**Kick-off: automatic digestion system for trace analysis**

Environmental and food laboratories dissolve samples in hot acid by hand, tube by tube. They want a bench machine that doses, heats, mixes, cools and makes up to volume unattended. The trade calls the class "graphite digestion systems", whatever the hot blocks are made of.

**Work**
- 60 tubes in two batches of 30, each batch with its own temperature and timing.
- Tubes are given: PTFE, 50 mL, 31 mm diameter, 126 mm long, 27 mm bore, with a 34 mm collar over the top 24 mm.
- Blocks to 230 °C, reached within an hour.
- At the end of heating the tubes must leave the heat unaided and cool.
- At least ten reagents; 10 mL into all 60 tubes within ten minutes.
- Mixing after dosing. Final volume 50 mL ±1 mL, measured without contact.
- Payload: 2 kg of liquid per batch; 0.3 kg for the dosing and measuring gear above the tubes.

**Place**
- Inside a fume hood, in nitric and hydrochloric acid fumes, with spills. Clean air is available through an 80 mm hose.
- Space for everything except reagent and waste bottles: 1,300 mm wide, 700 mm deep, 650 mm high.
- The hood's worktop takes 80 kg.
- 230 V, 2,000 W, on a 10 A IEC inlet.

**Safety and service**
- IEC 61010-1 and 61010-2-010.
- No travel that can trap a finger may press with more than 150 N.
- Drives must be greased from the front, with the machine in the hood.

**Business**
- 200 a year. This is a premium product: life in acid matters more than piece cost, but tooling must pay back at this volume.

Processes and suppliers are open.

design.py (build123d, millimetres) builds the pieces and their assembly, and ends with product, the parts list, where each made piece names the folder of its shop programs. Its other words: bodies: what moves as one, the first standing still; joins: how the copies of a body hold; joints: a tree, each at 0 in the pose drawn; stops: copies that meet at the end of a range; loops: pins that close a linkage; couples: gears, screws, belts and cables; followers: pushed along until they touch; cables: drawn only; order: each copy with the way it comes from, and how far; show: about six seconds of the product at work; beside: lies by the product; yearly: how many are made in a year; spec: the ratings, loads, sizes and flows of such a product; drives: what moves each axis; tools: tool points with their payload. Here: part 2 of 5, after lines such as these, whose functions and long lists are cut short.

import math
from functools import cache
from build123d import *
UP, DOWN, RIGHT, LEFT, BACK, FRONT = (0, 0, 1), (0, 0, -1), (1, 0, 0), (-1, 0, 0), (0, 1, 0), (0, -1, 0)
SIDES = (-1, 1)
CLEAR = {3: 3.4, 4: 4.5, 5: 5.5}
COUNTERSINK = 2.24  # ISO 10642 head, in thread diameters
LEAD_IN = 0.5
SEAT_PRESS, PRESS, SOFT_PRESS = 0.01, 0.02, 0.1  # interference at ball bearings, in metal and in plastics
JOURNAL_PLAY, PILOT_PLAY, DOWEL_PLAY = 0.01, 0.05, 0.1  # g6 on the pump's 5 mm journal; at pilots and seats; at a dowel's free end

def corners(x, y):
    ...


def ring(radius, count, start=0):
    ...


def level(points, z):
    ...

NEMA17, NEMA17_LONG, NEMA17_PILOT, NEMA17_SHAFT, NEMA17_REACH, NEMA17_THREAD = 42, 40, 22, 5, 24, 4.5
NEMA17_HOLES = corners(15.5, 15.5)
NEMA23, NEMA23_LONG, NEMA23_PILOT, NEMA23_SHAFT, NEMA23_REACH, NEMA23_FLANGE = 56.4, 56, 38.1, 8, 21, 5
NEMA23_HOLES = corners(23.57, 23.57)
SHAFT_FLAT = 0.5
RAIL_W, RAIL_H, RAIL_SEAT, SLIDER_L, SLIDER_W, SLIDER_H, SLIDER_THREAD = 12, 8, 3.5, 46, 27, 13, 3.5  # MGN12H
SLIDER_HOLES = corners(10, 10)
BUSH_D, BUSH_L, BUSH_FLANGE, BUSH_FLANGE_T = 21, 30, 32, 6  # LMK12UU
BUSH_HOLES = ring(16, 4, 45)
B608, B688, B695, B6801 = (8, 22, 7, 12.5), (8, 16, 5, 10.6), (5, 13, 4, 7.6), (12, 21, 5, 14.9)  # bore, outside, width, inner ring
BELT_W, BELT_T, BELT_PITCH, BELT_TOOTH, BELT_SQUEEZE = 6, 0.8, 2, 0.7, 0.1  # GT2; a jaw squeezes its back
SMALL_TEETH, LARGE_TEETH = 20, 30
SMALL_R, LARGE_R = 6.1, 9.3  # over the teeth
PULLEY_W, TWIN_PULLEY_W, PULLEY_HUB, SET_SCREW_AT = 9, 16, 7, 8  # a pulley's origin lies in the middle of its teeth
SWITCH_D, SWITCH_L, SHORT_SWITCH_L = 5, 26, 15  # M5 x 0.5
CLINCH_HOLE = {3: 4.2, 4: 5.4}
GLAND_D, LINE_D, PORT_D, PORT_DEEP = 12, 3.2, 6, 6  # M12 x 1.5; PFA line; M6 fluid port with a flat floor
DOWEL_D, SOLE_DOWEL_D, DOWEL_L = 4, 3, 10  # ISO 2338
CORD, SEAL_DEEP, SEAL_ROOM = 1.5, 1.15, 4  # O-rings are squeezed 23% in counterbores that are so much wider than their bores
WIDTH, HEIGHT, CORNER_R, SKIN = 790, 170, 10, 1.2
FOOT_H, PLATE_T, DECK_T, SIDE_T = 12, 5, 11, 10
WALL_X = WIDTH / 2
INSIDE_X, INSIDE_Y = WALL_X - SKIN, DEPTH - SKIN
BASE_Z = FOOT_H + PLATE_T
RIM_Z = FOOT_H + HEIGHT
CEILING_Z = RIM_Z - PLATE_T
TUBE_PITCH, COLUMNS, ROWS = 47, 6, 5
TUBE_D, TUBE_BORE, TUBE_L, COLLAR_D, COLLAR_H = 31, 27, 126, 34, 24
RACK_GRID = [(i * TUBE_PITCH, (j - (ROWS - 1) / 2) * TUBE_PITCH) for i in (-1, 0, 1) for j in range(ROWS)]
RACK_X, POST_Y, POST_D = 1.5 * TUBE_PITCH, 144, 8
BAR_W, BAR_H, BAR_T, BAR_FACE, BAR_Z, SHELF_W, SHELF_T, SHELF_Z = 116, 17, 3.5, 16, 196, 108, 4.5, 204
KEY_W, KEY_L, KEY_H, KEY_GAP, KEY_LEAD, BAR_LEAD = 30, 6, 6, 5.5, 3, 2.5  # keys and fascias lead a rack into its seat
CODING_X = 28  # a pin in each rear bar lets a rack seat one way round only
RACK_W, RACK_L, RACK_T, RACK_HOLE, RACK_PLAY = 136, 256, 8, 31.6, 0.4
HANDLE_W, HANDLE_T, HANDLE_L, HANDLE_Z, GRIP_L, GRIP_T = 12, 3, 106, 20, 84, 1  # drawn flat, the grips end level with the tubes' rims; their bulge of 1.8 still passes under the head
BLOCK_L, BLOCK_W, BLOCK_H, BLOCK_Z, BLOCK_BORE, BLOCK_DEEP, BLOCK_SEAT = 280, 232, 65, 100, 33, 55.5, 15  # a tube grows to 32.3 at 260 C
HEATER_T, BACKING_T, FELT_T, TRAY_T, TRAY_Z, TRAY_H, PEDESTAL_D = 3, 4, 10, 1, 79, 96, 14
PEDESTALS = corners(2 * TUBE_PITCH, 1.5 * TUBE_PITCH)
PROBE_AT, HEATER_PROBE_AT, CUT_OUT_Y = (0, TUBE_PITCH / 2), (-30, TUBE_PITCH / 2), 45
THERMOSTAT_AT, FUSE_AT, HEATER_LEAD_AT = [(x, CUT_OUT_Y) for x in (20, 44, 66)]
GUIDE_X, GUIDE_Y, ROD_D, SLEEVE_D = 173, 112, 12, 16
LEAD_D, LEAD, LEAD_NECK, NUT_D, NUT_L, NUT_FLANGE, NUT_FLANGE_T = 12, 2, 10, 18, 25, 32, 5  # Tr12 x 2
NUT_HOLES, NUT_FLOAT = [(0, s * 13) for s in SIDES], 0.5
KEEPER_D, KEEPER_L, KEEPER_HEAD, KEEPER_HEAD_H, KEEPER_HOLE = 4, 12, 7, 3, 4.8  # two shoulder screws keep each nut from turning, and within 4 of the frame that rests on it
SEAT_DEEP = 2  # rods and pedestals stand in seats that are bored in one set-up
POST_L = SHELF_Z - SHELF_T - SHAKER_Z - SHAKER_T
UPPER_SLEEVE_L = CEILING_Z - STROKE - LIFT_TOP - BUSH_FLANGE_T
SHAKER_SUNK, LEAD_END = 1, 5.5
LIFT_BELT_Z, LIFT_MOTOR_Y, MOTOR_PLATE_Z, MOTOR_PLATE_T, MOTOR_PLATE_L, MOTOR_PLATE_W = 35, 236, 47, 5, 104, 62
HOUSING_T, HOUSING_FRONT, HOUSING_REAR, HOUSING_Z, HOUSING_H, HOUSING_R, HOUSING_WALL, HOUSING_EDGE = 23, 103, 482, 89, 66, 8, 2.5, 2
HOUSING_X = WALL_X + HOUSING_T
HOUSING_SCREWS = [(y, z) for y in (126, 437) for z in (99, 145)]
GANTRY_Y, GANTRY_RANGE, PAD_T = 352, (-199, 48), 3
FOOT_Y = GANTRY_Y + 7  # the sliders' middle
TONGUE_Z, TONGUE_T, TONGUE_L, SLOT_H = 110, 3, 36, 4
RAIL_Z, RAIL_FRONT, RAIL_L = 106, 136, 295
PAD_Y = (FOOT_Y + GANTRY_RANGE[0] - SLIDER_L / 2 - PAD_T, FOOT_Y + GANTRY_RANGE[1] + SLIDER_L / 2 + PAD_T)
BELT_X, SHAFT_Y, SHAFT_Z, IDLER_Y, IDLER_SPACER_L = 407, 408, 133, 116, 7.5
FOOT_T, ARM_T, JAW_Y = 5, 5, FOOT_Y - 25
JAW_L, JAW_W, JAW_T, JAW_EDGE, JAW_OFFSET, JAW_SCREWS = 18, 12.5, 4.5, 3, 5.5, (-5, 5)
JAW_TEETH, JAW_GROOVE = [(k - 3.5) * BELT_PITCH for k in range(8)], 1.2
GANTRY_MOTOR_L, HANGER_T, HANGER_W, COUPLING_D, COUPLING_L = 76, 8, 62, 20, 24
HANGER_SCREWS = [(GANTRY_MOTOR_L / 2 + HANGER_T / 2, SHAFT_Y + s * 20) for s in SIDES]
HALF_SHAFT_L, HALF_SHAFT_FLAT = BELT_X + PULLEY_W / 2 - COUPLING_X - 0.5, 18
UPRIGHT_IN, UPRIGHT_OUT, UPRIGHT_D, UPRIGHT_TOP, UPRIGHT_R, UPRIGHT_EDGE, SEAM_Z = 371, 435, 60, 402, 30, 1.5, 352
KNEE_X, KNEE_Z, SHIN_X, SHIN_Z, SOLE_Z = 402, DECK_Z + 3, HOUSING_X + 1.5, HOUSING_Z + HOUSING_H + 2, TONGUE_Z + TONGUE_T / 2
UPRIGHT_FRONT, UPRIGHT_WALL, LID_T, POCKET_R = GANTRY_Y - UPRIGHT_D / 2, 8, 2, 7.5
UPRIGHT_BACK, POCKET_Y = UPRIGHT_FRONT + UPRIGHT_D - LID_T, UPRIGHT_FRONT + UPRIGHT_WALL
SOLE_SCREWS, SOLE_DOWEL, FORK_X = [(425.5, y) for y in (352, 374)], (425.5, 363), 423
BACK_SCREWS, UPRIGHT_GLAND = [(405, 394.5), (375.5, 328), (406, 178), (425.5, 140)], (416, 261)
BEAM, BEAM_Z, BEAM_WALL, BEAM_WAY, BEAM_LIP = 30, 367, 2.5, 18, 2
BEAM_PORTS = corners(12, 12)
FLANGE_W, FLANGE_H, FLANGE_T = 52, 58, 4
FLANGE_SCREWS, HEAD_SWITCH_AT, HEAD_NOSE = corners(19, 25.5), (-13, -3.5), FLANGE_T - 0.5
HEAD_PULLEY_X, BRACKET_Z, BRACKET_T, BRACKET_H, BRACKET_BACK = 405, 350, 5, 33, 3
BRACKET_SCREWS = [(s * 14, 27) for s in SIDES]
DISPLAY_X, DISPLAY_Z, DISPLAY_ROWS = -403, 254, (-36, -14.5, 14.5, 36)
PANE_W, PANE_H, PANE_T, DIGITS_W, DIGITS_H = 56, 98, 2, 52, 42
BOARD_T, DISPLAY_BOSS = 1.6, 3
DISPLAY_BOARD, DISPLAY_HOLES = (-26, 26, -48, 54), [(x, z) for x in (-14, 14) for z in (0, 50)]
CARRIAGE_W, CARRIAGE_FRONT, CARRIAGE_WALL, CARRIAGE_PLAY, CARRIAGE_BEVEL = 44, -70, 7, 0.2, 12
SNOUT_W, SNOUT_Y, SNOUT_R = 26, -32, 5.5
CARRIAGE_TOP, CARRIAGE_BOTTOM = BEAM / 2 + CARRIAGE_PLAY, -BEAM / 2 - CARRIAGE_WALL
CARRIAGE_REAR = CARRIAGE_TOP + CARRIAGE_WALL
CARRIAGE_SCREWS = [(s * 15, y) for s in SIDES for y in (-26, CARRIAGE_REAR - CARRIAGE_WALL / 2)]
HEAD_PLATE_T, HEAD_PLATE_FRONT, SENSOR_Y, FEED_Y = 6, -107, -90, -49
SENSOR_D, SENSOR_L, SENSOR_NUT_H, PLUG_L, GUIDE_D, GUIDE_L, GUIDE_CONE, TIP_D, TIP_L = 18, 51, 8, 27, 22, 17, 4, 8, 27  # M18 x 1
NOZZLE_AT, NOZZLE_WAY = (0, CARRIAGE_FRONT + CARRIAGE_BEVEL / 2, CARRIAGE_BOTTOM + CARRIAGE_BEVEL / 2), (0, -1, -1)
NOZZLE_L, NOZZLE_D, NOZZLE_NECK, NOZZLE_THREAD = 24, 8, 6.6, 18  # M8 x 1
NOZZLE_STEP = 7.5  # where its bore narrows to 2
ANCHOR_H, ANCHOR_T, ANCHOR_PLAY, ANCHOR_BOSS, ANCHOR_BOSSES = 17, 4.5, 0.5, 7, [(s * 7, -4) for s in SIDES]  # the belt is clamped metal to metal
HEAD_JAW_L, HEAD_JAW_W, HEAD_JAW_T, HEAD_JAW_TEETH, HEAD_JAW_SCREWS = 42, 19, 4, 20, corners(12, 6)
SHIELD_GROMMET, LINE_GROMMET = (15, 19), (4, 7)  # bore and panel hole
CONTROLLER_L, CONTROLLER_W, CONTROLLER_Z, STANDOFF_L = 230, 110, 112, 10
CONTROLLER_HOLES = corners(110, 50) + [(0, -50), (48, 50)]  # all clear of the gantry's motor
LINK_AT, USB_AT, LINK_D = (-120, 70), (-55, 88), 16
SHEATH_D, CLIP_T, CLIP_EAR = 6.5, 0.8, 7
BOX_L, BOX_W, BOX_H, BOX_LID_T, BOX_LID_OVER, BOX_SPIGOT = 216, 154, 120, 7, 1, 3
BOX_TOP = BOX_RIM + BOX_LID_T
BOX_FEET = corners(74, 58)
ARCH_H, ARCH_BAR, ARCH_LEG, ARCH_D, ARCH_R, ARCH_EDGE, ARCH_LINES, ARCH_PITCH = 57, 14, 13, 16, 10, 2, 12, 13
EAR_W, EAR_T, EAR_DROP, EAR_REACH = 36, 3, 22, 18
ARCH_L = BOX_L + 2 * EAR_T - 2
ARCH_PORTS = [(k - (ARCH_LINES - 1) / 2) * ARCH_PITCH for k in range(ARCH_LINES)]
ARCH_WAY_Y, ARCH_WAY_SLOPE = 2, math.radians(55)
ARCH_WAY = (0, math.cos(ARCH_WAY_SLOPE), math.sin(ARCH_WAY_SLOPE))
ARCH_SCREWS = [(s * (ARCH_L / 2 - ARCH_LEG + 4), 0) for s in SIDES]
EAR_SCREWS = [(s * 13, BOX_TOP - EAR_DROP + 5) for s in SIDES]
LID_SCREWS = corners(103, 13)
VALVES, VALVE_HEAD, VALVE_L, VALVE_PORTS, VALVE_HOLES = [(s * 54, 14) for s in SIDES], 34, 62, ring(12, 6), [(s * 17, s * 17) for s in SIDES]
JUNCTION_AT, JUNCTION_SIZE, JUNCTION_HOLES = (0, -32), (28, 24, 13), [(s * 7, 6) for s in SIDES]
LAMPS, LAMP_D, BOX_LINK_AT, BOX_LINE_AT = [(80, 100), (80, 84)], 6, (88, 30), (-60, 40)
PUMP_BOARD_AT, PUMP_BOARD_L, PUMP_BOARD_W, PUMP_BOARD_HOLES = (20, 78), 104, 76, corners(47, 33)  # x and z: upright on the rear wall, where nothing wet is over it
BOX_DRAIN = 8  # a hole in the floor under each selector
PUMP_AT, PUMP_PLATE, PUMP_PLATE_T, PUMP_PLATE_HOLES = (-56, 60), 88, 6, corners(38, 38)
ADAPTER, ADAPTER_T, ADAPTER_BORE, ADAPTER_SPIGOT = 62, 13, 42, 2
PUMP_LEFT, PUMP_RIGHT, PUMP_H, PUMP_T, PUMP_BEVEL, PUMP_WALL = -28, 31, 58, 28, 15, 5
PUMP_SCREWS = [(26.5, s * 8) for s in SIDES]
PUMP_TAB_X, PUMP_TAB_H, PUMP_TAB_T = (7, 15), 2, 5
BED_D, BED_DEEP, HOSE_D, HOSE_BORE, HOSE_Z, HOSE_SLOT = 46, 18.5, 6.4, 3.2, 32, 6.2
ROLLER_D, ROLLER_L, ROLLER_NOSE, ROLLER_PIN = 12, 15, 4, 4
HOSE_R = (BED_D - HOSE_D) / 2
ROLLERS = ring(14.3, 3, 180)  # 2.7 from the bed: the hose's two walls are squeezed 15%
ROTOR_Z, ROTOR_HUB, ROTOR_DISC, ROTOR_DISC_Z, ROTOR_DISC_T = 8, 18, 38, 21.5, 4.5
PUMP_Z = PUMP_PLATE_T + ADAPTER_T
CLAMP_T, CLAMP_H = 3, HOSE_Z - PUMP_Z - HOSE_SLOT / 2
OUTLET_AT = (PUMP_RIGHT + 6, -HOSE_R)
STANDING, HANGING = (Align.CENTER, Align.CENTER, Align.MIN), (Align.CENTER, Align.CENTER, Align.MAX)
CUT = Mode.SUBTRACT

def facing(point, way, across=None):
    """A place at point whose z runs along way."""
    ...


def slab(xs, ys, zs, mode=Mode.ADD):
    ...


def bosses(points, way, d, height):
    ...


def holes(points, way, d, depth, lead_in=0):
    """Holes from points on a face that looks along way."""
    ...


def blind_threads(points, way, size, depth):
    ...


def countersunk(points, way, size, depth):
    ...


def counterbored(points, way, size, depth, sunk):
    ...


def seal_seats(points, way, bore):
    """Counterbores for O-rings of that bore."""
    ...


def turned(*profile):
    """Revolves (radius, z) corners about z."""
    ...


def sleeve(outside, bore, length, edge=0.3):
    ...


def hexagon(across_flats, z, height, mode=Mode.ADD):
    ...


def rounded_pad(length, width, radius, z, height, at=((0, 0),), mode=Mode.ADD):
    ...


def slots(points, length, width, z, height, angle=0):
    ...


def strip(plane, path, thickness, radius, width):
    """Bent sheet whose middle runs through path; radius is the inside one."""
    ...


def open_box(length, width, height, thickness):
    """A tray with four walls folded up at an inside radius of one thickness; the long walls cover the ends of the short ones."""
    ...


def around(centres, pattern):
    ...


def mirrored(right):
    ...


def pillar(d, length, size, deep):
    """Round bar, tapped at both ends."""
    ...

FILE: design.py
@cache
def make_upper_sleeve():
    with BuildPart() as stop:
        sleeve(SLEEVE_D, ROD_D - SOFT_PRESS, UPPER_SLEEVE_L)
    return stop.part


# ================================================================ Racks
@cache
def make_post():
    return pillar(POST_D, POST_L, 4, 10)


@cache
def make_rack_bar():
    """Ties two posts together and seats one end of a rack. Its origin lies between the posts, on the shelf; the fascia looks to -y."""
    low, inner = BAR_Z - SHELF_Z, BAR_T - BAR_FACE
    with BuildPart() as bar:
        with BuildSketch(Plane.XZ.offset(-inner)) as fascia:
            with Locations((0, low + BAR_H / 2)):
                Rectangle(BAR_W, BAR_H)
            fillet(fascia.vertices().group_by(Axis.Y)[0], 4)
        extrude(amount=BAR_T)
        chamfer(bar.edges().filter_by(Axis.X).group_by(Axis.Z)[-1].sort_by(Axis.Y)[-1], BAR_LEAD)
        slab((-SHELF_W / 2, SHELF_W / 2), (inner, POST_D), (-SHELF_T, 0))
        with BuildSketch(Plane.XZ.offset(-inner - KEY_GAP)) as key:
            Rectangle(KEY_W, KEY_H, align=(Align.CENTER, Align.MIN))
            chamfer(key.vertices().group_by(Axis.Y)[-1], KEY_LEAD)
        extrude(amount=-KEY_L)
        holes([(CODING_X, 0, 0)], UP, DOWEL_D - PRESS, SHELF_T)
        countersunk([(s * TUBE_PITCH, 0, 0) for s in SIDES], UP, 4, SHELF_T)
    return bar.part


@cache
def make_rack():
    end = POST_Y + BAR_FACE - BAR_T - RACK_PLAY
    with BuildPart() as rack:
        with BuildSketch() as outline:
            RectangleRounded(RACK_W, RACK_L, 4)
            Rectangle(SHELF_W, 2 * end)
            with Locations((0, end), (0, -end)):
                Rectangle(KEY_W + 2 * RACK_PLAY, 2 * (KEY_GAP + KEY_L), mode=CUT)
            fillet([v for v in outline.vertices() if abs(v.Y) > end - 1], 2)
        extrude(amount=RACK_T)
        holes(level(RACK_GRID, RACK_T), UP, RACK_HOLE, RACK_T)
        holes(level(corners(TUBE_PITCH, POST_Y), RACK_T), UP, 4, RACK_T)
        holes([(-CODING_X, POST_Y, RACK_T)], UP, DOWEL_D + 2 * KEY_LEAD, RACK_T)
    return rack.part


@cache
def make_handle():
    with BuildPart() as handle:
        rounded_pad(HANDLE_L, HANDLE_W, 3, 0, HANDLE_T)
        countersunk([(s * TUBE_PITCH, 0, HANDLE_T) for s in SIDES], UP, 4, HANDLE_T)
    return handle.part


@cache
def make_handle_spacer():
    with BuildPart() as spacer:
        sleeve(8, CLEAR[4], HANDLE_Z)
    return spacer.part


@cache
def make_grip():
    """A tube pushed on the handle, which flattens it; the spacers keep it there. It is drawn flat, but bulges by up to 1.8 above and below."""
    with BuildPart() as grip:
        with BuildSketch(Plane.YZ):
            RectangleRounded(HANDLE_W + 2 * GRIP_T, HANDLE_T + 2 * GRIP_T, GRIP_T)
            Rectangle(HANDLE_W, HANDLE_T, mode=CUT)
        extrude(amount=GRIP_L / 2, both=True)
    return grip.part


# ================================================================ Gantry
@cache
def make_right_housing():
    low, top, wall = HOUSING_Z, HOUSING_Z + HOUSING_H, HOUSING_WALL
    front, rear, step, lug = HOUSING_FRONT + wall, INSIDE_Y - wall, RAIL_Z + SLIDER_W / 2 + 0.5, HOUSING_SCREWS[1]
    with BuildPart() as housing:
        with BuildSketch(Plane.YZ.offset(WALL_X)), Locations(((HOUSING_FRONT + HOUSING_REAR) / 2, low + HOUSING_H / 2)):
            RectangleRounded(HOUSING_REAR - HOUSING_FRONT, HOUSING_H, HOUSING_R)
        extrude(amount=HOUSING_T)
        fillet(housing.faces().sort_by(Axis.X)[-1].edges(), HOUSING_EDGE)
        with BuildSketch(Plane.YZ.offset(WALL_X)) as room:  # for rail, foot and belt, round the four screws
            Polygon((front, step), (PAD_Y[0], step), (PAD_Y[0], low + wall), (PAD_Y[1], low + wall), (PAD_Y[1], top - wall),
                    (lug[0] + 5, top - wall), (lug[0] + 5, lug[1] - 3.5), (lug[0] - 5, lug[1] - 3.5), (lug[0] - 5, top - wall), (front, top - wall), align=None)
            fillet(room.vertices(), 3.2)
        extrude(amount=HOUSING_T - wall, mode=CUT)
        start, end = (FOOT_Y + SLIDER_L / 2 + GANTRY_RANGE[0] - TONGUE_L - SLOT_H / 2, FOOT_Y + SLIDER_L / 2 + GANTRY_RANGE[1] + SLOT_H / 2)
        with BuildSketch(Plane.YZ.offset(HOUSING_X)), Locations(((start + end) / 2, TONGUE_Z)):
            SlotOverall(end - start, SLOT_H)
        extrude(amount=-wall, mode=CUT)
        countersunk([(HOUSING_X, y, z) for y, z in HOUSING_SCREWS], RIGHT, 3, HOUSING_T)
    return housing.part


@cache
def make_left_housing():
    return mirrored(make_right_housing())


FOOT_X = WALL_X + SLIDER_H
ARM_Z = SHAFT_Z - SMALL_R - BELT_T  # the belt's lower run lies on the foot's arm
FOOT_SCREWS = [(FOOT_Y + u, RAIL_Z + v) for u, v in SLIDER_HOLES]
FOOT_JAW_SCREWS = [(BELT_X - JAW_OFFSET, JAW_Y + along) for along in JAW_SCREWS]


@cache
def make_right_foot():
    rear, outer = FOOT_Y + SLIDER_L / 2, FOOT_X + FOOT_T
    with BuildPart() as foot:
        slab((FOOT_X, outer), (rear - SLIDER_L, rear), (RAIL_Z - SLIDER_W / 2 - 0.5, ARM_Z - 2))
        slab((BELT_X - JAW_OFFSET - JAW_EDGE - 1, outer), (JAW_Y - JAW_L / 2, JAW_Y + JAW_L / 2), (ARM_Z - ARM_T, ARM_Z))
        slab((outer, UPRIGHT_OUT - LID_T), (rear - TONGUE_L, rear), (SOLE_Z - TONGUE_T, SOLE_Z))
        countersunk([(outer, y, z) for y, z in FOOT_SCREWS], RIGHT, 3, FOOT_T)
        countersunk(level(FOOT_JAW_SCREWS, ARM_Z - ARM_T), DOWN, 3, ARM_T)
        holes(level(SOLE_SCREWS, SOLE_Z), UP, 5, TONGUE_T)  # wide, for the span between the rails
        slab((FORK_X, UPRIGHT_OUT), [SOLE_DOWEL[1] + s * (SOLE_DOWEL_D + DOWEL_PLAY) / 2 for s in SIDES], (SOLE_Z - TONGUE_T, SOLE_Z), CUT)  # a fork for the upright's dowel keeps the gantry square
    return foot.part


@cache
def make_left_foot():
    return mirrored(make_right_foot())


@cache
def make_belt_jaw():  # holds both ends of a belt, four teeth of each
    lane = (JAW_OFFSET - BELT_W / 2 - 0.1, JAW_W)
    with BuildPart() as jaw:
        slab((-JAW_L / 2, JAW_L / 2), (-JAW_EDGE, JAW_W - JAW_EDGE), (0, JAW_T))
        slab((-JAW_L / 2, JAW_L / 2), lane, (0, BELT_T - BELT_SQUEEZE), CUT)
        slots([(x, sum(lane) / 2) for x in JAW_TEETH], lane[1] - lane[0], JAW_GROOVE, 0, BELT_T + BELT_TOOTH, 90)
        holes([(x, 0, 0) for x in JAW_SCREWS], DOWN, 3, JAW_T)
    return jaw.part


@cache
def make_idler_spacer():
    with BuildPart() as spacer:
        sleeve(8, 4.2, IDLER_SPACER_L)
    return spacer.part


@cache
def make_motor_hanger():
    top = CEILING_Z - SHAFT_Z
    with BuildPart() as hanger:
        rounded_pad(HANGER_W, top + HANGER_W / 2, 3, 0, HANGER_T, [(0, (top - HANGER_W / 2) / 2)])
        holes([(0, 0, 0)], DOWN, NEMA23_PILOT + 0.3, HANGER_T)  # NEMA 23
        holes(level(NEMA23_HOLES, 0), DOWN, 4, HANGER_T)
        blind_threads([(y - SHAFT_Y, top, HANGER_T / 2) for _, y in HANGER_SCREWS], BACK, 4, 9)
    return hanger.part


COUPLING_SET = COUPLING_L / 4


@cache
def make_coupling():
    with BuildPart() as coupling:
        sleeve(COUPLING_D, NEMA23_SHAFT, COUPLING_L, LEAD_IN)
        holes([(COUPLING_D / 2, 0, z) for z in (COUPLING_SET, COUPLING_L - COUPLING_SET)], RIGHT, 3, COUPLING_D / 2)
    return coupling.part


@cache
def make_half_shaft():
    r = NEMA23_SHAFT / 2
    with BuildPart() as shaft:
        Cylinder(r, HALF_SHAFT_L, align=STANDING)
        chamfer(shaft.edges().filter_by(GeomType.CIRCLE), 0.3)
        for start in (0, HALF_SHAFT_L - HALF_SHAFT_FLAT):
            slab((r - SHAFT_FLAT, r), (-r, r), (start, start + HALF_SHAFT_FLAT), CUT)
    return shaft.part


def upright_outline(y):
    with BuildSketch(Plane.XZ.offset(-y)) as outline:
        Polygon((SHIN_X, SOLE_Z), (UPRIGHT_OUT, SOLE_Z), (UPRIGHT_OUT, UPRIGHT_TOP), (UPRIGHT_IN, UPRIGHT_TOP), (UPRIGHT_IN, KNEE_Z), (KNEE_X, KNEE_Z), (KNEE_X, SHIN_Z), (SHIN_X, SHIN_Z), align=None)
        fillet(outline.vertices().group_by(Axis.Y)[-1].sort_by(Axis.X)[-1], UPRIGHT_R)
    return outline.sketch


@cache
def make_right_upright():
    """Hollowed from the back; its cover closes the back and the outer side up to the seam."""
    inner, thick, roof, out, shin = UPRIGHT_IN + 4, UPRIGHT_IN + 9, UPRIGHT_TOP - 15, UPRIGHT_OUT + 20, UPRIGHT_OUT - 2 * LID_T
    seat = UPRIGHT_IN + FLANGE_T
    with BuildPart() as upright:
        extrude(upright_outline(UPRIGHT_BACK), UPRIGHT_BACK - UPRIGHT_FRONT)
        fillet([e for e in upright.faces().sort_by(Axis.Y)[0].edges() if e.center().X > SHIN_X + 1 and e.length > UPRIGHT_R or e.center().Z > UPRIGHT_TOP - 1], UPRIGHT_EDGE)
        with BuildSketch(Plane.XZ.offset(-UPRIGHT_BACK)) as room:
            Polygon((shin, SOLE_Z - 5), (out, SOLE_Z - 5), (out, SEAM_Z), (UPRIGHT_OUT - 3, SEAM_Z), (UPRIGHT_OUT - 3, roof), (thick, roof), (thick, 322), (inner, 312),
                    (inner, KNEE_Z + 4), (KNEE_X + 8, KNEE_Z + 4), (KNEE_X + 8, SHIN_Z + 8), (shin, SHIN_Z + 8), align=None)
            fillet([v for v in room.vertices() if v.X < KNEE_X + 9 and (v.Y < KNEE_Z or v.X < KNEE_X)], POCKET_R)
            fillet(room.vertices().group_by(Axis.Y)[-1].sort_by(Axis.X)[-1], 2 * POCKET_R)
        extrude(amount=UPRIGHT_BACK - POCKET_Y, mode=CUT)
        with BuildSketch(Plane.YZ.offset(UPRIGHT_IN)), Locations((GANTRY_Y, BEAM_Z)):
            RectangleRounded(FLANGE_W + 0.3, FLANGE_H + 0.3, 3.2)
        extrude(amount=FLANGE_T, mode=CUT)
        with BuildSketch(Plane.YZ.offset(seat)), Locations((GANTRY_Y + 4, BEAM_Z)):  # way for the belt and the home switch
            RectangleRounded(30, 20, 3.2)
        extrude(amount=thick - seat, mode=CUT)
        blind_threads([(seat, GANTRY_Y + u, BEAM_Z + v) for u, v in FLANGE_SCREWS if v > 0], LEFT, 3, 6)
        holes([(seat, GANTRY_Y + u, BEAM_Z + v) for u, v in FLANGE_SCREWS if v < 0], LEFT, 3, thick - seat)
        blind_threads([(HEAD_PULLEY_X + u, POCKET_Y, BRACKET_Z + v) for u, v in BRACKET_SCREWS], BACK, 3, 5)
        blind_threads([(x, UPRIGHT_BACK, z) for x, z in BACK_SCREWS], BACK, 3, 8)
        blind_threads(level(SOLE_SCREWS, SOLE_Z), DOWN, 4, 11)
        holes(level([SOLE_DOWEL], SOLE_Z), DOWN, SOLE_DOWEL_D - PRESS, DOWEL_L - 1)
    return upright.part


DISPLAY_Y = POCKET_Y + DISPLAY_BOSS
DISPLAY_SCREWS = around([(DISPLAY_X, DISPLAY_Z)], DISPLAY_HOLES)


@cache
def make_left_upright():
    with BuildPart() as upright:
        add(mirror(make_right_upright(), Plane.YZ, mode=Mode.PRIVATE))
        with BuildSketch(Plane.XZ.offset(-UPRIGHT_FRONT)), Locations((DISPLAY_X, DISPLAY_Z)):
            RectangleRounded(PANE_W + 0.3, PANE_H + 0.3, 3.2)
        extrude(amount=-PANE_T, mode=CUT)
        with BuildSketch(Plane.XZ.offset(-UPRIGHT_FRONT)), Locations(*[(DISPLAY_X, DISPLAY_Z + s * sum(DISPLAY_ROWS[2:]) / 2) for s in SIDES]):
            RectangleRounded(DIGITS_W, DIGITS_H, 1.6)
        extrude(amount=-UPRIGHT_WALL, mode=CUT)
        bosses([(x, POCKET_Y, z) for x, z in DISPLAY_SCREWS], BACK, 7, DISPLAY_BOSS)
        blind_threads([(x, DISPLAY_Y, z) for x, z in DISPLAY_SCREWS], BACK, 3, 5.5)
    return upright.part


@cache
def make_right_cover():
    t, back, root = LID_T, UPRIGHT_BACK + LID_T, UPRIGHT_OUT - 2 * LID_T
    with BuildPart() as cover:
        extrude(upright_outline(back), t)
        slab((root, UPRIGHT_OUT), (UPRIGHT_BACK, back), (SOLE_Z, SEAM_Z + t), CUT)
        strip(Plane.XY.offset(SOLE_Z), [(root - 1, back - t / 2), (UPRIGHT_OUT - t / 2, back - t / 2), (UPRIGHT_OUT - t / 2, POCKET_Y + 0.3)], t, t, SEAM_Z - 0.3 - SOLE_Z)
        holes([(x, back, z) for x, z in BACK_SCREWS], BACK, CLEAR[3], t)
    return cover.part


@cache
def make_left_cover():
    with BuildPart() as cover:
        add(mirror(make_right_cover(), Plane.YZ, mode=Mode.PRIVATE))
        holes([(-UPRIGHT_GLAND[0], UPRIGHT_BACK + LID_T, UPRIGHT_GLAND[1])], BACK, GLAND_D + 0.3, LID_T)
    return cover.part


@cache
def make_pane():
    with BuildPart() as pane:
        rounded_pad(PANE_W, PANE_H, 3, 0, PANE_T)
    return pane.part


@cache
def make_beam():
    """An extrusion, slit at the back for the belt's anchor; a lip keeps fingers from the belt."""
    inside = BEAM - 2 * BEAM_WALL
    with BuildPart() as beam:
        with BuildSketch(Plane.YZ):
            RectangleRounded(BEAM, BEAM, 1)
            RectangleRounded(BEAM_WAY, inside, 1, mode=CUT)
            with Locations((inside / 4, 0)):
                RectangleRounded(inside / 2, BEAM_WAY, 1, mode=CUT)
            with Locations((0, -BEAM_WAY / 2)):
                Rectangle(BEAM, BEAM_WAY / 2 + BEAM_LIP, align=(Align.MIN, Align.MIN), mode=CUT)
        extrude(amount=UPRIGHT_IN, both=True)
        for s in SIDES:
            blind_threads([(s * UPRIGHT_IN, y, z) for y, z in BEAM_PORTS], (s, 0, 0), 3, 10)
    return beam.part


@cache
def make_beam_flange():
    with BuildPart() as flange:
        rounded_pad(FLANGE_W, FLANGE_H, 3, 0, FLANGE_T)
        rounded_pad(16.5, BELT_W + 2, 1, 0, FLANGE_T, mode=CUT)
        holes(level([HEAD_SWITCH_AT], FLANGE_T), UP, SWITCH_D, FLANGE_T)  # the switch looks along the beam's slit at the belt's anchor
        holes(level(FLANGE_SCREWS, FLANGE_T), UP, CLEAR[3], FLANGE_T)
        countersunk(level(BEAM_PORTS, FLANGE_T), UP, 3, FLANGE_T)
    return flange.part


def pulley_bracket():
    """An angle on the upright's front wall, slotted to tension the belt; its origin lies under the pulley."""
    half, wall = NEMA17 / 2, POCKET_Y - GANTRY_Y
    slab((-half, half), (wall, half), (0, BRACKET_T))
    slab((-half, half), (wall, wall + BRACKET_BACK), (0, BRACKET_H))
    with BuildSketch(Plane.XZ.offset(-wall)) as ways, Locations(*BRACKET_SCREWS):
        SlotOverall(7, CLEAR[3])
    extrude(ways.sketch, -BRACKET_BACK, mode=CUT)


@cache
def make_motor_bracket():
    with BuildPart() as bracket:
        pulley_bracket()
        holes([(0, 0, 0)], DOWN, NEMA17_PILOT + 0.1, BRACKET_T, LEAD_IN)  # NEMA 17
        holes(level(NEMA17_HOLES, 0), DOWN, CLEAR[3], BRACKET_T)
    return bracket.part


@cache
def make_idler_bracket():
    with BuildPart() as bracket:
        pulley_bracket()
        holes([(0, 0, 0)], DOWN, 4, BRACKET_T)
    return bracket.part


# ================================================================ Head
ANCHOR_Y = SMALL_R + BELT_T  # the belt's rear run lies on the anchor


@cache
def make_carriage():
    way = BEAM / 2 + CARRIAGE_PLAY
    with BuildPart() as carriage:
        with BuildSketch(Plane.YZ):
            Polygon((CARRIAGE_FRONT, CARRIAGE_TOP), (CARRIAGE_FRONT, CARRIAGE_BOTTOM + CARRIAGE_BEVEL), (CARRIAGE_FRONT + CARRIAGE_BEVEL, CARRIAGE_BOTTOM), (CARRIAGE_REAR, CARRIAGE_BOTTOM),
                    (CARRIAGE_REAR, CARRIAGE_TOP), (way, CARRIAGE_TOP), (way, -way), (-way, -way), (-way, CARRIAGE_TOP), align=None)
        extrude(amount=CARRIAGE_W / 2, both=True)
        rounded_pad(CARRIAGE_W, -CARRIAGE_FRONT, SNOUT_R, CARRIAGE_BOTTOM, CARRIAGE_TOP - CARRIAGE_BOTTOM, [(s * (SNOUT_W + CARRIAGE_W) / 2, SNOUT_Y + CARRIAGE_FRONT / 2) for s in SIDES], CUT)
        holes([(x, CARRIAGE_REAR, z) for x, z in ANCHOR_BOSSES], BACK, ANCHOR_BOSS, CARRIAGE_WALL)
        blind_threads(level(CARRIAGE_SCREWS, CARRIAGE_TOP), UP, 3, 12)
        holes([NOZZLE_AT], NOZZLE_WAY, NOZZLE_D, NOZZLE_THREAD + 2)
        holes([NOZZLE_AT], NOZZLE_WAY, NOZZLE_D - 1, NOZZLE_THREAD + 5)
        blind_threads([(0, FEED_Y, CARRIAGE_TOP)], UP, PORT_D, PORT_DEEP)  # the dosing line's fitting, and the passage down to the nozzle
        holes([(0, FEED_Y, CARRIAGE_TOP)], UP, 2, 16)
    return carriage.part

@cache
def make_belt_anchor():
    """Its rib runs in the beam's slit. Its two bosses pass through the carriage's wall, drive it, and take the screws' preload, so that none lies on the PTFE."""
    ends, way = (-CARRIAGE_W / 2, CARRIAGE_W / 2), BEAM / 2 + CARRIAGE_PLAY
    with BuildPart() as anchor:
        slab(ends, (ANCHOR_Y, ANCHOR_Y + ANCHOR_T), (-ANCHOR_H / 2, ANCHOR_H / 2))
        slab(ends, (ANCHOR_Y, way), (-ANCHOR_H / 2, BEAM_LIP - ANCHOR_PLAY))
        bosses([(x, way, z) for x, z in ANCHOR_BOSSES], BACK, ANCHOR_BOSS - DOWEL_PLAY, CARRIAGE_WALL)
        blind_threads([(x, CARRIAGE_REAR, z) for x, z in ANCHOR_BOSSES], BACK, 3, 8)
        holes([(x, ANCHOR_Y, z) for x, z in HEAD_JAW_SCREWS], FRONT, 3, way - ANCHOR_Y)
    return anchor.part


@cache
def make_head_jaw():
    """Holds both ends of the head's belt, ten teeth of each, and is screwed down along both edges."""
    lane = BELT_W + 0.2
    with BuildPart() as jaw:
        rounded_pad(HEAD_JAW_L, HEAD_JAW_W, 1, 0, HEAD_JAW_T)
        slab((-HEAD_JAW_L / 2, HEAD_JAW_L / 2), (-lane / 2, lane / 2), (0, BELT_T - BELT_SQUEEZE), CUT)
        slots([((k - (HEAD_JAW_TEETH - 1) / 2) * BELT_PITCH, 0) for k in range(HEAD_JAW_TEETH)], lane + JAW_GROOVE, JAW_GROOVE, 0, BELT_T + BELT_TOOTH, 90)
        holes(level(HEAD_JAW_SCREWS, 0), DOWN, CLEAR[3], HEAD_JAW_T)
    return jaw.part


@cache
def make_head_plate():
    with BuildPart() as plate:
        rounded_pad(CARRIAGE_W, CARRIAGE_REAR - HEAD_PLATE_FRONT, 3, 0, HEAD_PLATE_T, [(0, (CARRIAGE_REAR + HEAD_PLATE_FRONT) / 2)])
        holes([(0, SENSOR_Y, HEAD_PLATE_T)], UP, SENSOR_D + 0.3, HEAD_PLATE_T, LEAD_IN)  # M18 sensor
        holes([(0, FEED_Y, HEAD_PLATE_T)], UP, 10, HEAD_PLATE_T)
        countersunk(level(CARRIAGE_SCREWS, HEAD_PLATE_T), UP, 3, HEAD_PLATE_T)
    return plate.part


@cache
def make_nozzle():
    """Its shoulder seals on the carriage's bevel."""
    r, neck, end = NOZZLE_D / 2, NOZZLE_NECK / 2, -NOZZLE_THREAD
    with BuildPart() as nozzle:
        turned((1.5, end), (neck, end), (r, end + r - neck), (r, -2), (neck, -2), (neck, 0), (6, 0), (6, 9), (4.5, 10.5), (4.5, 17), (2, NOZZLE_L), (1, NOZZLE_L), (1, NOZZLE_STEP), (1.5, NOZZLE_STEP))
    return nozzle.part


GUIDE_THREAD, FUNNEL_D, FUNNEL_Z, FUNNEL_ANGLE, TIP_BORE, TIP_BEVEL = 5, 16, 6.5, 60, 5, 35
FUNNEL_L = FUNNEL_D / 2 / math.tan(math.radians(FUNNEL_ANGLE / 2))


@cache
def make_wave_guide():
    """Funnels the sensor's beam to pass the tube's rim; its mouth lies in the sensor's blind zone. It screws on the barrel, M18 x 1."""
    r, tip, end = GUIDE_D / 2, TIP_D / 2, -GUIDE_L - TIP_L
    with BuildPart() as guide:
        turned((0, end), (tip, end), (tip, -GUIDE_L), (r, GUIDE_CONE - GUIDE_L), (r, 0), (FUNNEL_D / 2, 0), (FUNNEL_D / 2, -FUNNEL_Z), (0, -FUNNEL_Z - FUNNEL_L))
        holes([(0, 0, 0)], UP, SENSOR_D, GUIDE_THREAD)
        holes([(0, 0, 0)], UP, SENSOR_D - 1, FUNNEL_Z)
        holes([(0, 0, 0)], UP, TIP_BORE, -end)
        split(bisect_by=Plane((0, -tip / 2, end), z_dir=(0, -math.sin(math.radians(TIP_BEVEL)), math.cos(math.radians(TIP_BEVEL)))))
    return guide.part


# ================================================================ Reagent box
def on_pump(points):
    return around([PUMP_AT], points)


BOX_BOARD_POSTS = around([PUMP_BOARD_AT], PUMP_BOARD_HOLES)


@cache
def make_case():
    front = lambda points: [(x, -BOX_W / 2, z - FOOT_H) for x, z in points]
    rear = lambda points: [(x, BOX_W / 2, z - FOOT_H) for x, z in points]
    with BuildPart() as case:
        open_box(BOX_L, BOX_W, BOX_H, SKIN)
        with BuildSketch(Plane.XZ.offset(BOX_W / 2)), Locations((PUMP_AT[0], PUMP_AT[1] - FOOT_H)):  # the pump's motor passes
            RectangleRounded(NEMA23 + 2, NEMA23 + 2, 2)
        extrude(amount=-SKIN, mode=CUT)
        holes(front(on_pump(PUMP_PLATE_HOLES)), FRONT, CLINCH_HOLE[3], SKIN)
        holes(front(on_pump([OUTLET_AT])), FRONT, 6, SKIN)
        holes(front(LAMPS), FRONT, LAMP_D + 0.2, SKIN)
        holes(rear([BOX_LINK_AT]), BACK, LINK_D + 0.4, SKIN)
        holes(rear([BOX_LINE_AT]), BACK, LINE_GROMMET[1], SKIN)
        holes([(BOX_L / 2, y, z - FOOT_H) for y, z in EAR_SCREWS], RIGHT, CLINCH_HOLE[3], BOX_L)
        holes(level(BOX_FEET, 0), DOWN, CLINCH_HOLE[4], SKIN)
        holes(rear(BOX_BOARD_POSTS), BACK, CLINCH_HOLE[3], SKIN)
        holes(level(VALVES, 0), DOWN, BOX_DRAIN, SKIN)
    return case.part


@cache
def make_box_lid():
    """Nothing that weeps on it gets through: the selectors' heads and screws pass in O-rings, and all other holes are blind."""
    with BuildPart() as lid:
        rounded_pad(BOX_L + 2 * BOX_LID_OVER, BOX_W + 2 * BOX_LID_OVER, 3, 0, BOX_LID_T)
        rounded_pad(BOX_L - 2 * SKIN - 0.6, BOX_W - 2 * SKIN - 0.6, 3, -BOX_SPIGOT, BOX_SPIGOT)
        for s in SIDES:  # the arch's ears let into the edge
            slab((s * BOX_L / 2, s * BOX_L), (-EAR_W / 2 - 3, EAR_W / 2 + 3), (0, BOX_LID_T), CUT)
        holes(level(VALVES, BOX_LID_T), UP, VALVE_HEAD + 0.4, BOX_LID_T + BOX_SPIGOT)
        countersunk(level(around(VALVES, VALVE_HOLES), BOX_LID_T), UP, 3, BOX_LID_T + BOX_SPIGOT)
        seal_seats(level(VALVES, -BOX_SPIGOT), DOWN, VALVE_HEAD)
        seal_seats(level(around(VALVES, VALVE_HOLES), -BOX_SPIGOT), DOWN, 3)
        blind_threads(level(around([JUNCTION_AT], JUNCTION_HOLES) + LID_SCREWS, BOX_LID_T), UP, 3, 7.8)
    return lid.part


@cache
def make_arch():
    """Carries the box and keeps its twelve lines in order: each passes unbroken from the back to the underside, so no acid touches it."""
    under = ARCH_H - ARCH_BAR
    with BuildPart() as arch:
        with BuildSketch(Plane.XZ) as outline:
            Rectangle(ARCH_L, ARCH_H, align=(Align.CENTER, Align.MIN))
            fillet(outline.vertices().group_by(Axis.Y)[-1], ARCH_R)
            RectangleRounded(ARCH_L - 2 * ARCH_LEG, 2 * under, 3.2, mode=CUT)
        extrude(amount=ARCH_D / 2, both=True)
        outer = [e for e in arch.edges() if abs(e.center().Y) > ARCH_D / 2 - 0.1 and (e.center().Z > under + 1 or abs(e.center().X) > ARCH_L / 2 - 1)]
        fillet(outer, ARCH_EDGE)
        with Locations(*[facing((x, ARCH_WAY_Y, under), ARCH_WAY) for x in ARCH_PORTS]):
            Cylinder((LINE_D + 0.3) / 2, 2 * ARCH_D, mode=CUT)
        blind_threads(level(ARCH_SCREWS, 0), DOWN, 4, 11)
    return arch.part


@cache
def make_arch_ear():
    """Screws to the case's side and holds the lid down; its origin lies on the lid's top, at the case's right wall."""
    with BuildPart() as ear:
        with BuildSketch(Plane.YZ) as cheek:
            with Locations((0, EAR_T)):
                Rectangle(EAR_W, EAR_DROP + EAR_T, align=(Align.CENTER, Align.MAX))
            fillet(cheek.vertices().group_by(Axis.Y)[0], 3)
        extrude(amount=EAR_T)
        slab((-EAR_REACH, 0), (-EAR_W / 2, EAR_W / 2), (0, EAR_T))
        fillet(ear.edges().filter_by(Axis.Y).group_by(Axis.Z)[-1].sort_by(Axis.X)[-1], ARCH_EDGE)
        holes([(EAR_T, y, z - BOX_TOP) for y, z in EAR_SCREWS], RIGHT, CLEAR[3], EAR_T)
        countersunk([(ARCH_SCREWS[1][0] - BOX_L / 2, 0, 0)], DOWN, 4, EAR_T)
        holes([(x - BOX_L / 2, y, EAR_T) for x, y in LID_SCREWS if x > 0], UP, CLEAR[3], EAR_T)
    return ear.part


JUNCTION_Z = JUNCTION_SIZE[2] / 2
JUNCTION_PORTS = [((s * JUNCTION_SIZE[0] / 2, -1, JUNCTION_Z), (s, 0, 0)) for s in SIDES] + [((0, -JUNCTION_SIZE[1] / 2, JUNCTION_Z), FRONT)]


@cache
def make_junction():
    """Joins the two selectors' outlets to the pump's inlet."""
    length, width, height = JUNCTION_SIZE
    with BuildPart() as junction:
        rounded_pad(length, width, 2, 0, height)
        for at, way in JUNCTION_PORTS:
            blind_threads([at], way, PORT_D, PORT_DEEP)
        holes([JUNCTION_PORTS[1][0]], RIGHT, 2, length)
        holes([JUNCTION_PORTS[2][0]], FRONT, 2, width / 2 + 1)
        holes(level(JUNCTION_HOLES, height), UP, CLEAR[3], height)
    return junction.part


@cache
def make_pump_plate():
    t = PUMP_PLATE_T
    with BuildPart() as plate:
        rounded_pad(PUMP_PLATE, PUMP_PLATE, 6, 0, t)
        fillet(plate.faces().sort_by(Axis.Z)[-1].edges(), 1)
        bosses([(0, 0, t)], UP, ADAPTER_BORE - PILOT_PLAY, ADAPTER_SPIGOT)  # centres the adapter on the motor
        holes([(0, 0, 0)], DOWN, NEMA23_PILOT + PILOT_PLAY, t + ADAPTER_SPIGOT)  # NEMA 23
        holes(level(NEMA23_HOLES + [OUTLET_AT], t), UP, CLEAR[4], t)
        counterbored(level(PUMP_PLATE_HOLES, t), UP, 3, t, 3)
    return plate.part


@cache
def make_pump_adapter():
    t = ADAPTER_T
    with BuildPart() as adapter:
        with BuildSketch() as outline:
            Rectangle(ADAPTER, ADAPTER)
            chamfer(outline.vertices(), 6)
        extrude(amount=t)
        bosses([(0, 0, t)], UP, BED_D - PILOT_PLAY, ADAPTER_SPIGOT)  # centres the head
        for s in SIDES:  # these close the head's slots, and clamp the hose on its tails
            slab((PUMP_RIGHT - CLAMP_T, PUMP_RIGHT), [s * HOSE_R + side * (HOSE_SLOT / 2 - 0.2) for side in SIDES], (t, t + CLAMP_H))
        holes([(0, 0, 0)], DOWN, ADAPTER_BORE, t + ADAPTER_SPIGOT, LEAD_IN)
        counterbored(level(NEMA23_HOLES, t), UP, 4, t, 5)
        holes(level(PUMP_SCREWS, t), UP, 3, t)
    return adapter.part


HOSE_SLOT_DEEP = CLAMP_H + HOSE_SLOT


@cache
def make_pump_head():
    """Slips off the rotor once its two screws are out; the hose, with its fittings on, lies in from the open back."""
    deep = PUMP_T - PUMP_WALL
    with BuildPart() as head:
        with BuildSketch() as outline:
            with Locations((PUMP_LEFT, 0)):
                Rectangle(PUMP_RIGHT - PUMP_LEFT, PUMP_H, align=(Align.MIN, Align.CENTER))
            chamfer(outline.vertices().group_by(Axis.X)[0], PUMP_BEVEL)
        extrude(amount=PUMP_T)
        slab(PUMP_TAB_X, (0, PUMP_H / 2 + PUMP_TAB_H), (0, PUMP_TAB_T))
        holes([(0, 0, 0)], DOWN, BED_D, BED_DEEP)  # the bed that the rollers close the hose against, and a ledge that keeps it there
        holes([(0, 0, 0)], DOWN, ADAPTER_BORE, deep)
        for s in SIDES:  # slots for the hose's ends
            slab((0, PUMP_RIGHT), (s * (HOSE_R - HOSE_SLOT / 2), s * (HOSE_R + HOSE_SLOT / 2)), (0, HOSE_SLOT_DEEP), CUT)
        holes([(0, 0, PUMP_T)], UP, B695[1] - SOFT_PRESS / 2, B695[2], 0.3)
        holes([(0, 0, PUMP_T)], UP, 10, PUMP_WALL)
        counterbored(level(PUMP_SCREWS, PUMP_T), UP, 3, PUMP_T, 3)
    return head.part


ROTOR_BORE, ROTOR_SET = 17, 14


@cache
def make_pump_rotor():
    hub, disc, top = ROTOR_HUB / 2, ROTOR_DISC / 2, PUMP_Z + PUMP_T
    face, seat, journal = ROTOR_DISC_Z + ROTOR_DISC_T, top - B695[2], (B695[0] - JOURNAL_PLAY) / 2
    with BuildPart() as rotor:
        turned((0, ROTOR_Z), (hub, ROTOR_Z), (hub, ROTOR_DISC_Z), (disc, ROTOR_DISC_Z), (disc, face), (6, face), (6, seat - 3), (3.5, seat - 3), (3.5, seat), (journal, seat), (journal, top - 0.3), (journal - 0.3, top), (0, top))
        holes([(0, 0, ROTOR_Z)], DOWN, NEMA23_SHAFT, ROTOR_BORE, LEAD_IN)
        holes([(hub, 0, ROTOR_SET)], RIGHT, 3, hub)
        holes(level(ROLLERS, face), UP, ROLLER_PIN - PRESS, ROTOR_DISC_T)
    return rotor.part


@cache
def make_roller():
    r, bore = ROLLER_D / 2, (ROLLER_PIN + 0.1) / 2  # its nose wedges the hose aside as the head goes on
    with BuildPart() as roller:
        turned((bore + 0.3, 0), (r - 0.3, 0), (r, 0.3), (r, ROLLER_L - ROLLER_NOSE), (bore + 0.6, ROLLER_L), (bore + 0.3, ROLLER_L), (bore, ROLLER_L - 0.3), (bore, 0.3))
    return roller.part


# ================================================================ Boards
def board(left, right, low, high, mounts):
    with BuildPart() as blank:
        slab((left, right), (low, high), (0, BOARD_T))
        holes(level(mounts, BOARD_T), UP, 3.2, BOARD_T)
    return blank.part


@cache
def make_controller():
    return board(-CONTROLLER_L / 2, CONTROLLER_L / 2, -CONTROLLER_W / 2, CONTROLLER_W / 2, CONTROLLER_HOLES)


@cache
def make_display_board():
    return board(*DISPLAY_BOARD, DISPLAY_HOLES)


@cache
def make_pump_board():
    return board(-PUMP_BOARD_L / 2, PUMP_BOARD_L / 2, -PUMP_BOARD_W / 2, PUMP_BOARD_W / 2, PUMP_BOARD_HOLES)


# ================================================================ Bought parts
KEY = {3: 2.5, 4: 3, 5: 4}


@cache
def make_cap_screw(size, length):  # ISO 4762
    r, head = size / 2, {3: 5.5, 4: 7, 5: 8.5}[size] / 2
    with BuildPart() as screw:
        turned((0, -length), (r - 0.3, -length), (r, 0.3 - length), (r, 0), (head, 0), (head, size - 0.3), (head - 0.3, size), (0, size))
        hexagon(KEY[size], size, -0.55 * size, CUT)
    return screw.part


@cache
def make_button_screw(size, length):  # ISO 7380
    r, head, high = size / 2, 0.95 * size, 0.55 * size
    with BuildPart() as screw:
        turned((0, -length), (r - 0.3, -length), (r, 0.3 - length), (r, 0), (head, 0), (head, 0.15 * high), (0.9 * head, 0.4 * high), (0.4 * head, high), (0, high))
        hexagon(0.62 * size, high, -0.6 * high, CUT)
    return screw.part


@cache
def make_sunk_screw(size, length):  # ISO 10642
    r, head = size / 2, COUNTERSINK * size / 2
    with BuildPart() as screw:
        turned((0, -length), (r - 0.3, -length), (r, 0.3 - length), (r, r - head), (head, 0), (0, 0))
        hexagon(0.62 * size, 0, -0.44 * size, CUT)
    return screw.part


@cache
def make_set_screw(length):  # ISO 4026 M3
    with BuildPart() as screw:
        turned((0, -length), (1.15, -length), (1.5, 0.35 - length), (1.5, 0), (0, 0))
        hexagon(1.5, 0, -1.5, CUT)
    return screw.part


@cache
def make_nut(size, across_flats, height):
    with BuildPart() as nut:
        hexagon(across_flats, 0, height)
        holes([(0, 0, height)], UP, size, height)
    return nut.part


@cache
def make_lock_nut(size):  # ISO 10511
    across_flats, height, collar, top = {4: (7, 3.2, 3.3, 5), 8: (13, 6.8, 6.1, 9.2)}[size]
    with BuildPart() as nut:
        hexagon(across_flats, 0, height)
        turned((0, height), (collar, height), (collar, top - size / 9), (collar - size / 9, top), (0, top))
        holes([(0, 0, 0)], DOWN, size, top)
    return nut.part


@cache
def make_stud():  # M4 x 10, self-clinching
    with BuildPart() as stud:
        turned((0, 0), (2, 0), (2, 9.5), (1.55, 10), (0, 10))
    return stud.part


@cache
def make_ring(bore, outside, height):
    with BuildPart() as washer:
        Cylinder(outside / 2, height, align=STANDING)
        holes([(0, 0, height)], UP, bore, height)
    return washer.part


@cache
def make_o_ring(bore):
    with BuildPart() as seal:
        Torus((bore + CORD) / 2, CORD / 2)
    return seal.part


def make_inner_ring(bearing):
    return make_ring(bearing[0], bearing[3], bearing[2])


def make_outer_ring(bearing):
    return make_ring(bearing[3] + 0.04, bearing[1], bearing[2])


@cache
def make_clinch_nut(size):
    (body, high), shank = {3: (6.3, 1.5), 4: (7.9, 2)}[size], CLINCH_HOLE[size]
    with BuildPart() as nut:
        turned((size / 2, -0.9), (shank / 2, -0.9), (shank / 2, 0), (body / 2, 0), (body / 2, high), (size / 2, high))
    return nut.part


@cache
def make_dowel(d, length):  # ISO 2338
    with BuildPart() as pin:
        Cylinder(d / 2, length, align=STANDING)
        chamfer(pin.edges().filter_by(GeomType.CIRCLE), d / 10)
    return pin.part


@cache
def make_keeper():
    """Its origin lies on its shoulder."""
    r, head, top = KEEPER_D / 2, KEEPER_HEAD / 2, KEEPER_L + KEEPER_HEAD_H
    with BuildPart() as screw:
        turned((0, -NUT_FLANGE_T), (1.2, -NUT_FLANGE_T), (1.5, 0.3 - NUT_FLANGE_T), (1.5, 0), (r, 0), (r, KEEPER_L), (head, KEEPER_L), (head, top - 0.3), (head - 0.3, top), (0, top))
        hexagon(2, top, -2, CUT)
    return screw.part


@cache
def make_clip(d):
    """Holds a cable that lies along y; its ear points along x."""
    side, top, ear = d / 2 + 0.1 + CLIP_T / 2, d + 0.1 + CLIP_T / 2, d / 2 + CLIP_EAR
    with BuildPart() as clip:
        strip(Plane.XZ.offset(-5), [(ear + 5, CLIP_T / 2), (side, CLIP_T / 2), (side, top), (-side, top), (-side, 0.5)], CLIP_T, 2, 10)
        holes([(ear, 0, CLIP_T)], UP, CLEAR[4], CLIP_T)
    return clip.part


@cache
def make_pad():
    with BuildPart() as pad:
        Cone(4.2, 5, PAD_T, align=HANGING)
    return pad.part


@cache
def make_rubber_foot():
    with BuildPart() as foot:
        turned((0, -FOOT_H), (9, -FOOT_H), (10, 1 - FOOT_H), (12, 0), (2, 0), (2, 6), (0, 6))
    return foot.part


def shaft_with_flat(d, start, end, flats):
    bosses([(0, 0, start)], UP, d, end - start)
    for span in flats:
        slab((d / 2 - SHAFT_FLAT, d), (-d, d), span, CUT)


@cache
def make_small_stator():  # NEMA 17
    with BuildPart() as stator:
        with BuildSketch() as outline:
            Rectangle(NEMA17, NEMA17)
            chamfer(outline.vertices(), 4)
        extrude(amount=-NEMA17_LONG)
        bosses([(0, 0, 0)], UP, NEMA17_PILOT, 2)
        holes([(0, 0, -8)], UP, 25, NEMA17_LONG - 16)
        holes([(0, 0, 2)], UP, NEMA17_SHAFT + 0.1, NEMA17_LONG)
        holes(level(NEMA17_HOLES, 0), UP, 3, NEMA17_THREAD)
    return stator.part


@cache
def make_small_rotor():
    with BuildPart() as rotor:
        shaft_with_flat(NEMA17_SHAFT, 3 - NEMA17_LONG, NEMA17_REACH, [(4, NEMA17_REACH)])
        bosses([(0, 0, 8.2 - NEMA17_LONG)], UP, 24.6, NEMA17_LONG - 16.4)
    return rotor.part


@cache
def make_large_stator(length, hole=5, both_ends=False):  # NEMA 23
    with BuildPart() as stator:
        rounded_pad(NEMA23, NEMA23, 4, -length, length)
        rounded_pad(20, 20, 4, -length, length - NEMA23_FLANGE, corners(29, 29), CUT)
        bosses([(0, 0, 0)], UP, NEMA23_PILOT, 1.6)
        holes([(0, 0, -11)], UP, 35, length - 22)
        holes([(0, 0, 1.6)], UP, NEMA23_SHAFT + 0.1, length + (2 if both_ends else -1))
        holes(level(NEMA23_HOLES, 0), UP, hole, NEMA23_FLANGE)
    return stator.part


@cache
def make_large_rotor(length, both_ends=False):
    end = -length - NEMA23_REACH
    with BuildPart() as rotor:
        shaft_with_flat(NEMA23_SHAFT, end if both_ends else 4 - length, NEMA23_REACH, [(3, NEMA23_REACH)] + [(end, -length - 3)] * both_ends)
        bosses([(0, 0, 11.2 - length)], UP, 34.6, length - 22.4)
    return rotor.part


def toothed_wheel(teeth, radius, flange, width=PULLEY_W):
    bosses([(0, 0, -width / 2)], UP, 2 * radius, width)
    holes(level(ring(radius - 0.2, teeth), width / 2), UP, 1.1, width)
    bosses([(0, 0, -width / 2), (0, 0, width / 2 - 1)], UP, flange, 1)


@cache
def make_pulley(teeth, bore, width=PULLEY_W):
    radius, flange, hub = {SMALL_TEETH: (SMALL_R, 16, 16), LARGE_TEETH: (LARGE_R, 23, 20)}[teeth]
    with BuildPart() as pulley:
        toothed_wheel(teeth, radius, flange, width)
        bosses([(0, 0, width / 2)], UP, hub, PULLEY_HUB)
        holes([(0, 0, -width / 2)], DOWN, bore, width + PULLEY_HUB)
        holes([(hub / 2, 0, (width + PULLEY_HUB) / 2)], RIGHT, 3, hub / 2)
    return pulley.part


@cache
def make_idler():
    with BuildPart() as wheel:
        toothed_wheel(SMALL_TEETH, SMALL_R, 16)
        holes([(0, 0, PULLEY_W / 2)], UP, 8.1, PULLEY_W)
        for s in SIDES:
            holes([(0, 0, s * PULLEY_W / 2)], (0, 0, s), 10, 0.4)
    return wheel.part


def belt_round(wheels, radius):
    """A belt's back, round two wheels of one size."""
    with BuildPart() as belt:
        with BuildSketch():
            for r, mode in ((radius + BELT_T, Mode.ADD), (radius, CUT)):
                SlotCenterPoint(Vector(wheels[0]) / 2 + Vector(wheels[1]) / 2, wheels[1], 2 * r, mode=mode)
        extrude(amount=BELT_W / 2, both=True)
    return belt.part


@cache
def make_gantry_belt():
    return belt_round([(IDLER_Y, 0), (SHAFT_Y, 0)], SMALL_R)


@cache
def make_head_belt():
    return belt_round([(s * HEAD_PULLEY_X, 0) for s in SIDES], SMALL_R)


@cache
def make_lift_belt():
    return belt_round([(0, 0), (0, -math.hypot(GUIDE_X, LIFT_MOTOR_Y))], LARGE_R)


@cache
def make_rail(start, end, places):  # MGN12; the holes that take no screw are left off
    with BuildPart() as rail:
        slab((start, end), (-RAIL_W / 2, RAIL_W / 2), (0, RAIL_H))
        for s in SIDES:
            slab((start, end), (s * (RAIL_W / 2 - 1), s * RAIL_W), (4.5, 6.5), CUT)
        holes([(x, 0, RAIL_H) for x in places], UP, 3.5, RAIL_H)
        holes([(x, 0, RAIL_H) for x in places], UP, 6, RAIL_H - RAIL_SEAT)
    return rail.part


@cache
def make_slider():  # MGN12H
    ends, way = (-SLIDER_L / 2, SLIDER_L / 2), RAIL_W / 2 + 0.03
    with BuildPart() as slider:
        slab(ends, (-SLIDER_W / 2, SLIDER_W / 2), (3, SLIDER_H))
        slab(ends, (-way, way), (0, RAIL_H + 0.03), CUT)
        for s in SIDES:
            slab(ends, (s * (way - 1), s * way), (4.53, 6.47))
        holes(level(SLIDER_HOLES, SLIDER_H), UP, 3, SLIDER_THREAD)
    return slider.part


ROD_L = CEILING_Z - BASE_Z + SEAT_DEEP


@cache
def make_guide_rod():
    with BuildPart() as rod:
        Cylinder(ROD_D / 2, ROD_L, align=STANDING)
        chamfer(rod.edges().filter_by(GeomType.CIRCLE), LEAD_IN)
        holes([(0, 0, 0)], DOWN, 5, 12)
        holes([(0, 0, ROD_L)], UP, 5, 12)
    return rod.part


@cache
def make_bushing():
    with BuildPart() as bush:
        rounded_pad(BUSH_FLANGE, BUSH_FLANGE, 4, 0, BUSH_FLANGE_T)
        bosses([(0, 0, 0)], DOWN, BUSH_D, BUSH_L - BUSH_FLANGE_T)
        holes([(0, 0, BUSH_FLANGE_T)], UP, ROD_D + 0.04, BUSH_L)
        holes(level(BUSH_HOLES, BUSH_FLANGE_T), UP, CLEAR[4], BUSH_FLANGE_T)
    return bush.part


@cache
def make_lead_screw():
    """Its ends are machined by the screw's maker; z is the height above the bench."""
    r, neck, journal, seat, start = LEAD_D / 2, LEAD_NECK / 2, B608[0] / 2, BASE_Z + B608[2], LIFT_BELT_Z + TWIN_PULLEY_W / 2
    with BuildPart() as screw:
        turned((0, LEAD_END), (journal, LEAD_END), (journal, seat), (neck, seat), (neck, start), (r, start), (r, CEILING_Z - 2), (neck, CEILING_Z - 2),
               (neck, CEILING_Z), (journal, CEILING_Z), (journal, RIM_Z - 1), (journal - 0.5, RIM_Z - 0.5), (0, RIM_Z - 0.5))
        slab((neck - SHAFT_FLAT, r), (-r, r), (start - PULLEY_W - PULLEY_HUB, start), CUT)
    return screw.part


@cache
def make_lead_nut():
    with BuildPart() as nut:
        bosses([(0, 0, 0)], UP, NUT_FLANGE, NUT_FLANGE_T)
        bosses([(0, 0, 0)], DOWN, NUT_D, NUT_L - NUT_FLANGE_T)
        holes([(0, 0, NUT_FLANGE_T)], UP, LEAD_D + 0.1, NUT_L)
        holes(level(NUT_HOLES, NUT_FLANGE_T), UP, 3, NUT_FLANGE_T)
    return nut.part


@cache
def make_switch(nose, length=SWITCH_L):
    """nose: how far it stands out beyond its lock nut."""
    with BuildPart() as switch:
        bosses([(0, 0, -nose)], UP, SWITCH_D, length)
        hexagon(7, 0, 2.5)
    return switch.part


@cache
def make_heater():
    with BuildPart() as heater:
        rounded_pad(BLOCK_L - 4, BLOCK_W - 4, 5, 0, HEATER_T)
        holes(level(PEDESTALS + [PROBE_AT], HEATER_T), UP, 14, HEATER_T)
        bosses(level([HEATER_LEAD_AT], 0), DOWN, 10, BLOCK_Z - HEATER_T - TRAY_Z + 3)  # ceramic lead-out
    return heater.part


PROBE_TAIL, THERMOSTAT_H, HEATER_PROBE_H = 30, 17, 17


@cache
def make_block_probe():
    with BuildPart() as probe:
        turned((0, -PROBE_TAIL), (4, -PROBE_TAIL), (4, 0), (3, 0), (3, 10), (2.4, 10), (2.4, 30), (0, 30))
        hexagon(10, -PROBE_TAIL, 8)
    return probe.part


@cache
def make_stud_sensor(across_flats, height):
    with BuildPart() as sensor:
        hexagon(across_flats, 0, -height)
        bosses([(0, 0, 0)], UP, 4, BACKING_T - 0.5)
    return sensor.part


@cache
def make_tube():
    r, collar, under = TUBE_D / 2, COLLAR_D / 2, TUBE_L - COLLAR_H
    with BuildPart() as tube:
        turned((0, 0), (r - 2, 0), (r, 2), (r, under), (collar, under), (collar, under + 10), (collar - 1, under + 10), (collar - 1, under + 14), (collar, under + 14),
               (collar, TUBE_L), (TUBE_BORE / 2, TUBE_L), (TUBE_BORE / 2, 3), (0, 3))
    return tube.part


GLAND_H, GLAND_THREAD = 15, 8


@cache
def make_gland():
    with BuildPart() as gland:
        turned((3.6, -GLAND_THREAD), (GLAND_D / 2, -GLAND_THREAD), (GLAND_D / 2, 0), (8, 0), (8, GLAND_H - 2), (6, GLAND_H), (3.6, GLAND_H))
        hexagon(16.5, 0, 3)
        holes([(0, 0, 3)], UP, 7.2, 3)
    return gland.part
